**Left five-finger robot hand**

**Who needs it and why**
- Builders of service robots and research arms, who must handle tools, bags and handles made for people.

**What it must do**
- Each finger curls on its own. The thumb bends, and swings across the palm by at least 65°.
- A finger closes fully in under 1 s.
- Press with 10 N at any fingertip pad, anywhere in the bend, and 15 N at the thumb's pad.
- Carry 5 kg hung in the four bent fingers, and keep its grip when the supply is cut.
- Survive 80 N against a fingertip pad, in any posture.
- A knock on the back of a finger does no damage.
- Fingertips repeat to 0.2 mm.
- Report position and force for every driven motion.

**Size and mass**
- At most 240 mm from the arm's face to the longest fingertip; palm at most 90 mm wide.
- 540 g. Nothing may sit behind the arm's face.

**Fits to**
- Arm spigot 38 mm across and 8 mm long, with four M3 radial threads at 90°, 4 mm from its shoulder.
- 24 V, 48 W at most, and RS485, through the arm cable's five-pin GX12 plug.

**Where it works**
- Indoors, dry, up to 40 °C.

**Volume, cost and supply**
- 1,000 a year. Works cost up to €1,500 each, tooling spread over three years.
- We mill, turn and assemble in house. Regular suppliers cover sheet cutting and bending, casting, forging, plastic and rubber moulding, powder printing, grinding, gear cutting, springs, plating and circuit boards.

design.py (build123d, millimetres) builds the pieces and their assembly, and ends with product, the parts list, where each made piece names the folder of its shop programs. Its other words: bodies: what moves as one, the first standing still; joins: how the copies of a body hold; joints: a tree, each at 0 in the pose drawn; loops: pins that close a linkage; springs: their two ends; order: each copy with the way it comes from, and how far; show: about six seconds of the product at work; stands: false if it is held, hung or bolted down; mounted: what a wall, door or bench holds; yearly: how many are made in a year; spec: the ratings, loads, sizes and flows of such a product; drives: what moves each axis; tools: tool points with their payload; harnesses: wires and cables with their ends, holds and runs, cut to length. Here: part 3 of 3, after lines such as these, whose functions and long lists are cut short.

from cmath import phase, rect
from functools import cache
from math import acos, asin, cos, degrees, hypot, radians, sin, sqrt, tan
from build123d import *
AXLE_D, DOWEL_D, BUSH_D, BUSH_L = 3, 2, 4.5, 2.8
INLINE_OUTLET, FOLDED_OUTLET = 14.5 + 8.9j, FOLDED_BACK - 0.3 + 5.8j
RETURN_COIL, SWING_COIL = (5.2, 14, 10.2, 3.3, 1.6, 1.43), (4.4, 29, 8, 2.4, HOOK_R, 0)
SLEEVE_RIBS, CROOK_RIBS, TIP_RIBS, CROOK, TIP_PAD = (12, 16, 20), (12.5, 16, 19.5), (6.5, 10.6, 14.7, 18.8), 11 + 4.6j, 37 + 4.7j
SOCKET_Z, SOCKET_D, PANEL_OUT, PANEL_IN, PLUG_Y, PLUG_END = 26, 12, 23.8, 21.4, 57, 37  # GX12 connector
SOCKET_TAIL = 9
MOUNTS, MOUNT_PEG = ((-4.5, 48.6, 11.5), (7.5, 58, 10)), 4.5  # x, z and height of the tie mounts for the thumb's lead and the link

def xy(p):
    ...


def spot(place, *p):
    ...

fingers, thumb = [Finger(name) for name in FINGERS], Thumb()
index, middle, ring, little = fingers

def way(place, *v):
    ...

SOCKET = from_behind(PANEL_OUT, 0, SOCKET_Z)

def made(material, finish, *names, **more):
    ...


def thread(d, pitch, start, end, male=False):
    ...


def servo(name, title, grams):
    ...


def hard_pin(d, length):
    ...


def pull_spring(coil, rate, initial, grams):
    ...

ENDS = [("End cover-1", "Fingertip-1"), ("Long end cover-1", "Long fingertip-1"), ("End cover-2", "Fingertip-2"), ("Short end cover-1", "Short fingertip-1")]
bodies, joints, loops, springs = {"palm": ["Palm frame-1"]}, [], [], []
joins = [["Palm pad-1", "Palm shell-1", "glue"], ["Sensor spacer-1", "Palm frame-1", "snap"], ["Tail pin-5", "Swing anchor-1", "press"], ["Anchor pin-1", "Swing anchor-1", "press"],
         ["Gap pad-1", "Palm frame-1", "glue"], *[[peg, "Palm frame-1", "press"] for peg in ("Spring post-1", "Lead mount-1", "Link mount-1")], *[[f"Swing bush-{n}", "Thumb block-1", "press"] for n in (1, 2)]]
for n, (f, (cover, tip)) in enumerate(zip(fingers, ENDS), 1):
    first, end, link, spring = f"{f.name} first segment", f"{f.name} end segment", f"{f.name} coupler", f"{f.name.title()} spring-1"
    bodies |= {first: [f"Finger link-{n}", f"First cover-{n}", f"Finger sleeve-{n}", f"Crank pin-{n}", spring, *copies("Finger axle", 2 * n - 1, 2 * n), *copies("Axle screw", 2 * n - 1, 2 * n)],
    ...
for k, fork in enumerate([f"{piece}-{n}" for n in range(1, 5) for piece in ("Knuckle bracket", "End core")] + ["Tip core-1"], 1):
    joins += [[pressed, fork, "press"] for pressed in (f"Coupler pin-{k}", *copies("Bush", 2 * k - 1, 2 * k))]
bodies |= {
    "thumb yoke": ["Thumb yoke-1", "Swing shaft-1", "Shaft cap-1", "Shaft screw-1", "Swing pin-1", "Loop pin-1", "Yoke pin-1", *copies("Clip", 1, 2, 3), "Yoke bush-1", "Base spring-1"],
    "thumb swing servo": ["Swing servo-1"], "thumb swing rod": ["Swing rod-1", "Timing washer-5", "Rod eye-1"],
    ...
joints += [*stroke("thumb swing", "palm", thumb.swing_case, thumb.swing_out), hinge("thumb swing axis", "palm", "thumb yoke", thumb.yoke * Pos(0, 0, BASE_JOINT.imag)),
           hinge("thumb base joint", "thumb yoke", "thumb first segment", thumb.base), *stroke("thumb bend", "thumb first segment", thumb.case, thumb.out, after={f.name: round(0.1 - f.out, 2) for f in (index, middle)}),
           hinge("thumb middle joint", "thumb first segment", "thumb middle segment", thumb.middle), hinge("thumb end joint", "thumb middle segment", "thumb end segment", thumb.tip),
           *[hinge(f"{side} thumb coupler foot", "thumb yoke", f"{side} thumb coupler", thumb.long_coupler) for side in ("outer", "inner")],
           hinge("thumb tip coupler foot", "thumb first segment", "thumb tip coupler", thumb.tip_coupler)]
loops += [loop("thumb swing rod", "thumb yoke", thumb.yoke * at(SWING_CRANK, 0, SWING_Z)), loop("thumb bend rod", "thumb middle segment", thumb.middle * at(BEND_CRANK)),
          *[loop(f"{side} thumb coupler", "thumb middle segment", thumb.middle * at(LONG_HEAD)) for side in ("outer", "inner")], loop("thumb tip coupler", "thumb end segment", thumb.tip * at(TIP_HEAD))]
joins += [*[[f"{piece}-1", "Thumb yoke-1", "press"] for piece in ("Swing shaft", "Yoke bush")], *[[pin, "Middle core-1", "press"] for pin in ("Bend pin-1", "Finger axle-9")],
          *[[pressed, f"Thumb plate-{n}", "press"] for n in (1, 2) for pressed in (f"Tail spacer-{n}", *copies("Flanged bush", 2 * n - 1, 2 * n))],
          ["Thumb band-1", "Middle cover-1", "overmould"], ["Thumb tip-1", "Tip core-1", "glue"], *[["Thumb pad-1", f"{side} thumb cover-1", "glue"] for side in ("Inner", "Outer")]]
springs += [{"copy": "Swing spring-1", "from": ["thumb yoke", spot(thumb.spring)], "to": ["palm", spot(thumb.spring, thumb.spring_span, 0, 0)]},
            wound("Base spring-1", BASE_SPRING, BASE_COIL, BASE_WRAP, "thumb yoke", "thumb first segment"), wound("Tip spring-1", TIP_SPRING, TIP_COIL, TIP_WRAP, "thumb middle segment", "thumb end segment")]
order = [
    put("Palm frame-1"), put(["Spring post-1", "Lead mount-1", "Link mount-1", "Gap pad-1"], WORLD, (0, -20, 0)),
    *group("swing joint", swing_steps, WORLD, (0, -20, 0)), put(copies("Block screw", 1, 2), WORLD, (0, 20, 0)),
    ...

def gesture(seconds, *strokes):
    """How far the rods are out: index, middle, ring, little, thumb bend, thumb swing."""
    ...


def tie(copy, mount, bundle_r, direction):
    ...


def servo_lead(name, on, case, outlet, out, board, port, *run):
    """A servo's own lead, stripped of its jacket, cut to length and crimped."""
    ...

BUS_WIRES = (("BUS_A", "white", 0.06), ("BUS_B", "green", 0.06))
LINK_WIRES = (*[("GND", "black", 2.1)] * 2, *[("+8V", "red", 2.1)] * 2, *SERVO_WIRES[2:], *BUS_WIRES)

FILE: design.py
harnesses = [
    *[servo_lead(f"{f.name.title()} lead", f"Finger servo-{n}", f.case, INLINE_OUTLET, 1, "Main board-1", f"J{n}", length) for n, (f, length) in enumerate(zip(fingers, (24, 25, 24, 26)), 1)],
    servo_lead("Swing lead", "Swing servo-1", thumb.swing_case * Rot(90, 0, 0), FOLDED_OUTLET, -1, "Main board-1", "J5", 28, [33.3, -10.4, 78]),
    servo_lead("Bend lead", "Bend servo-1", thumb.case, FOLDED_OUTLET, -1, "Power board-1", "J2") | {
        "holds": {"tie": tie("Lead mount-1", MOUNTS[0], 1.5, [1, 0, 0]) | {"after": "Thumb stay-1"}},
        "runs": [{"via": ["servo", 46, spot(thumb.base, 0, -6.2, -0.3), spot(thumb.yoke, 6, 1, 49), [-17, -18.2, 49], [-10.5, -16.6, 49.1], "tie"], "cover": "sleeve"}, ["tie", 25, [0.5, -16.4, 44], [-2, -18.5, 39], "port"]]},
    {"name": "Link", "after": "Sensor spacer-1",
     "ends": {"power": {"board": "Power board-1", "ref": "J3"}, "main": {"board": "Main board-1", "ref": "J6"}},
     "holds": {"tie": tie("Link mount-1", MOUNTS[1], 2.1, [0, 0, 1])},  # keeps it off the swing spring
     "runs": [{"via": ["power", 19, [4, -12.5, 47.6], [5, -16, 50], [7, -16.2, 54], "tie"], "dressed": True}, {"via": ["tie", 43, [3, -17.2, 66], [-3.6, -14.5, 78], "main"], "cover": "twisted"}],
     "wires": [[net, f"power.{n}", f"main.{n}", f"AWG{24 if amps > 1 else 28} {colour} silicone", amps] for n, (net, colour, amps) in enumerate(LINK_WIRES, 1)]},
    {"name": "Supply", "after": "Stay screw-4",  # soldered to the socket on the bench, and plugged before the neck slides on
     "ends": {"socket": {"on": "Socket-1", "by": "solder", "at": spot(SOCKET, 0, 0, -SOCKET_TAIL), "out": [0, -1, 0], "row": [1, 0, 0], "pitch": 1.6}, "power": {"board": "Power board-1", "ref": "J1"}},
     "runs": [{"via": ["socket", 70, [-8, 11, 31], [-7, 9, 41], [6, 9, 41], [9, 10, 30], [2, 9, 22], "power"], "cover": "twisted"}],
     "wires": [["GND", "socket.1", "power.2", "AWG24 black silicone", 2], ["+24V", "socket.2", "power.1", "AWG24 red silicone", 2], ["GND", "socket.5", "power.5", "AWG28 grey silicone", 0.06],
               *[[net, f"socket.{n}", f"power.{n}", f"AWG28 {colour} silicone", amps] for n, (net, colour, amps) in enumerate(BUS_WIRES, 3)]]},
    {"name": "Arm cable",
     "ends": {"plug": {"on": "Socket-1", "drawn": "Plug-1", "by": "M12 5", "at": [PLUG_END, PLUG_Y, SOCKET_Z], "out": [1, 0, 0]}, "arm": {"by": "open", "at": [PLUG_END + 20, PLUG_Y, SOCKET_Z], "out": [-1, 0, 0]}},
     "runs": [["plug", 20, "arm"]],
     "cables": [{"kind": "5x0.25 screened cable", "d": 4.6, "from": "plug", "to": "arm",
                 "cores": [[net, str(n), str(n), colour, amps] for n, (net, colour, amps) in enumerate((("GND", "black", 2), ("+24V", "red", 2), *BUS_WIRES, ("GND", "grey", 0.06)), 1)]}]}]

product = {
    "name": "Five-finger robot hand, left",
    "yearly": 1000,
    "pieces": {
        **made("aluminium 6061-T6", "aluminium", "Wrist flange"),
        **made("aluminium 7075-T6", "aluminium", "Palm frame", "Knuckle bracket", "Finger link", "End core", "Thumb block", "Swing anchor", "Thumb bridge", "Middle core", "Tip core"),
        **made("stainless spring steel 301", "stainless steel", "Finger coupler", "Long coupler", "Tip coupler"),
        **made("stainless steel 304", "stainless steel", "Thumb plate"),
        **made("stainless steel 303", "stainless steel", "Rod end", "Rod eye"),
        **made("stainless steel 420", "stainless steel", "Finger axle", "Thumb axle", "Thumb stay", "Swing shaft", "Yoke pin", "Swing pin", "Loop pin"),
        **made("aluminium 7075-T6", "black anodised aluminium", "Thumb yoke"),
        **made("spring steel", "steel", "Base spring", "Tip spring"),
        **made("phosphor bronze", "bronze", "Bush", "Flanged bush", "Swing bush", "Yoke bush", "Tail spacer"),
        **made("PC-ABS", "white plastic", "Wrist neck", "Palm shell", "Back cover", "Heel cover", "First cover", "End cover", "Long end cover", "Short end cover", "Middle cover"),
        **made("PC-ABS", "black plastic", "Outer thumb cover", "Inner thumb cover"),
        **made("acetal (POM)", "white plastic", "Sensor spacer"),
        **made("TPE", "#303032 rubber", "Finger sleeve", "Fingertip", "Long fingertip", "Short fingertip", "Thumb band"),
        **made("rubber NBR", "#303032 rubber", "Thumb tip"),
        **made("rubber NBR", "black rubber", "Palm pad", "Thumb pad"),
        **made("FR4", "green", "Main board", "Power board"),
        **servo("Finger", "in-line linear servo actuator, LAF10 motor and case with a 1.5 times slower reducer, 10 mm stroke, 105 N, 12 mm/s, 8 V, self-locking lead screw, with a position sensor and a force sensor that reads to 150 N", 30),
        **servo("Bend", "linear servo actuator LASF10, 10 mm stroke, 105 N, 8 V, self-locking lead screw, with force and position sensors, tail eye in line", 32),
        **servo("Swing", "linear servo actuator LASF10, 10 mm stroke, 105 N, 8 V, self-locking lead screw, with force and position sensors, tail eye across", 32),
        "Socket": {"bought": "GX12 panel socket, 5 pins, 5 A", "material": "brass", "finish": "nickel", "grams": 6, "threads": thread(12, 1, [0, 0, 0], [0, 0, -6.5], True) + thread(12, 1, [0, 0, 3], [0, 0, 8], True)},
        "Socket nut": {"bought": "GX12 panel nut M12x1", "material": "brass", "finish": "nickel", "grams": 1, "threads": thread(12, 1, [0, 0, 0], [0, 0, 2.5])},
        "Plug": {"bought": "GX12 angled cable plug, 5 pins, 5 A", "material": "zinc", "finish": "nickel", "grams": 16, "threads": thread(12, 1, [0, 0, 3], [0, 0, 8])},
        **{f"{f.name.title()} spring": pull_spring(RETURN_COIL, 0.82, 2, 0.6) for f in fingers},
        "Swing spring": pull_spring(SWING_COIL, 0.77, 2.7, 0.9),
        "Timing washer": {"bought": "hard stainless shim washer 3 x 5, from a set of 0.18 to 0.43 in steps of 0.01", "material": "stainless spring steel 301", "finish": "stainless steel", "grams": 0.03},
        "Shaft cap": {"bought": "plain washer 1.7 x 6 x 0.4", "material": "stainless steel", "finish": "stainless steel", "grams": 0.08},
        **{f"{name} mount": {"bought": f"push-in stand-off cable tie mount for a 3 mm hole, {mount[2]} high", "material": "PA6", "finish": "black plastic", "grams": 0.2} for name, mount in zip(("Lead", "Link"), MOUNTS)},
        "Spring post": {"bought": "grooved pin with neck DIN 1469, 3 x 20", "material": "stainless steel", "finish": "stainless steel", "grams": 1.1},
        "Gap pad": {"bought": "self-adhesive thermal gap pad 19 x 6 x 1.25, 5 W/mK", "material": "silicone", "finish": "grey rubber", "grams": 0.4},
        "Clip": {"bought": "DIN6799 1.5"},
        "Coupler pin": hard_pin(DOWEL_D, 8), "Crank pin": hard_pin(DOWEL_D, 12), "Bend pin": hard_pin(DOWEL_D, 10), "Tail pin": hard_pin(AXLE_D, 8), "Anchor pin": hard_pin(DOWEL_D, 6),
        # Machine screws and rod studs take threadlocker; the two screws of a stay are tightened against each other
        **{f"{name} screw": {"bought": "wafer-head screw M1.6x3, head 4 x 0.8", "material": "stainless steel", "finish": "stainless steel", "grams": 0.1, "threads": thread(1.6, 0.35, [0, 0, 0], [0, 0, -3], True)} for name in ("Axle", "Stay", "Shaft")},
        "Bridge screw": {"bought": "ISO7380 M3x6"}, "Cover screw": {"bought": "ISO7045 M2x5"}, "Board screw": {"bought": "ISO7045 M2x5"},
        "Bracket screw": {"bought": "ISO10642 M2x6"}, "Flange screw": {"bought": "ISO10642 M3x10"}, "Block screw": {"bought": "ISO4762 M2.5x10"}, "Anchor screw": {"bought": "ISO4762 M2x8"},
        "Shell screw": {"bought": "TAPPING 2.2x16"}, "Chin screw": {"bought": "TAPPING 1.7x10"},
    },
    "bodies": bodies,
    "joins": joins,
    "joints": joints,
    "loops": loops,
    "springs": springs,
    "drives": [*[{"joint": f.name, "by": [f"Finger servo-{n}", f"Finger rod-{n}"], "rated": 105, "peak": 150, "speed": 12} for n, f in enumerate(fingers, 1)],
               *[{"joint": f"thumb {name.lower()}", "by": [f"{name} servo-1", f"{name} rod-1"], "rated": 105, "peak": 150, "speed": 13} for name in ("Bend", "Swing")]],
    "tools": [*[{"on": tip, "at": spot(f.end, *xy(CROOK)), "payload_kg": 1.25} for f, (_, tip) in zip(fingers, ENDS)], {"on": "Thumb tip-1", "at": spot(thumb.tip, 16, 5.7, 0), "payload_kg": 1.5}],
    "harnesses": harnesses,
    "order": order,
    "show": [gesture(0.8, 0.1, 0.1, 0.1, 0.1, 0.1, thumb.swing_out), gesture(0.75, 0.1, 0.1, 0.1, 0.1, 0.1, 0.1),
             gesture(0.85, 9.9, 9.9, 9.9, 9.9, 0.1, 0.1), gesture(0.85, 0.1, 0.1, 9.9, 9.9, 0.1, 0.1),
             gesture(0.85, 0.1, 0.1, 0.1, 0.1, 0.1, 9.4), gesture(0.8, 0.1, 0.1, 0.1, 0.1, 9.9, 9.9),
             gesture(0.5, 0.1, 0.1, 0.1, 0.1, 4.8, 9.4), gesture(0.7, 5, 2.4, 1.4, 0.6, 4.8, 9.4), gesture(0.4, 5, 4.6, 4.6, 4.6, 4.8, 9.4)],
    "stands": False,
    "mounted": ["Wrist flange-1"],
    "spec": {"grams": 540, "volts": 24, "watts": 48,
             "loads": [{"on": "Long fingertip-1", "newtons": 80, "way": way(middle.end, 0, -1, 0), "at": spot(middle.end, *xy(TIP_PAD))},
                       {"on": "Thumb tip-1", "newtons": 15, "way": way(thumb.tip, 0, -1, 0), "at": spot(thumb.tip, 16, 5.7, 0)}]},
}
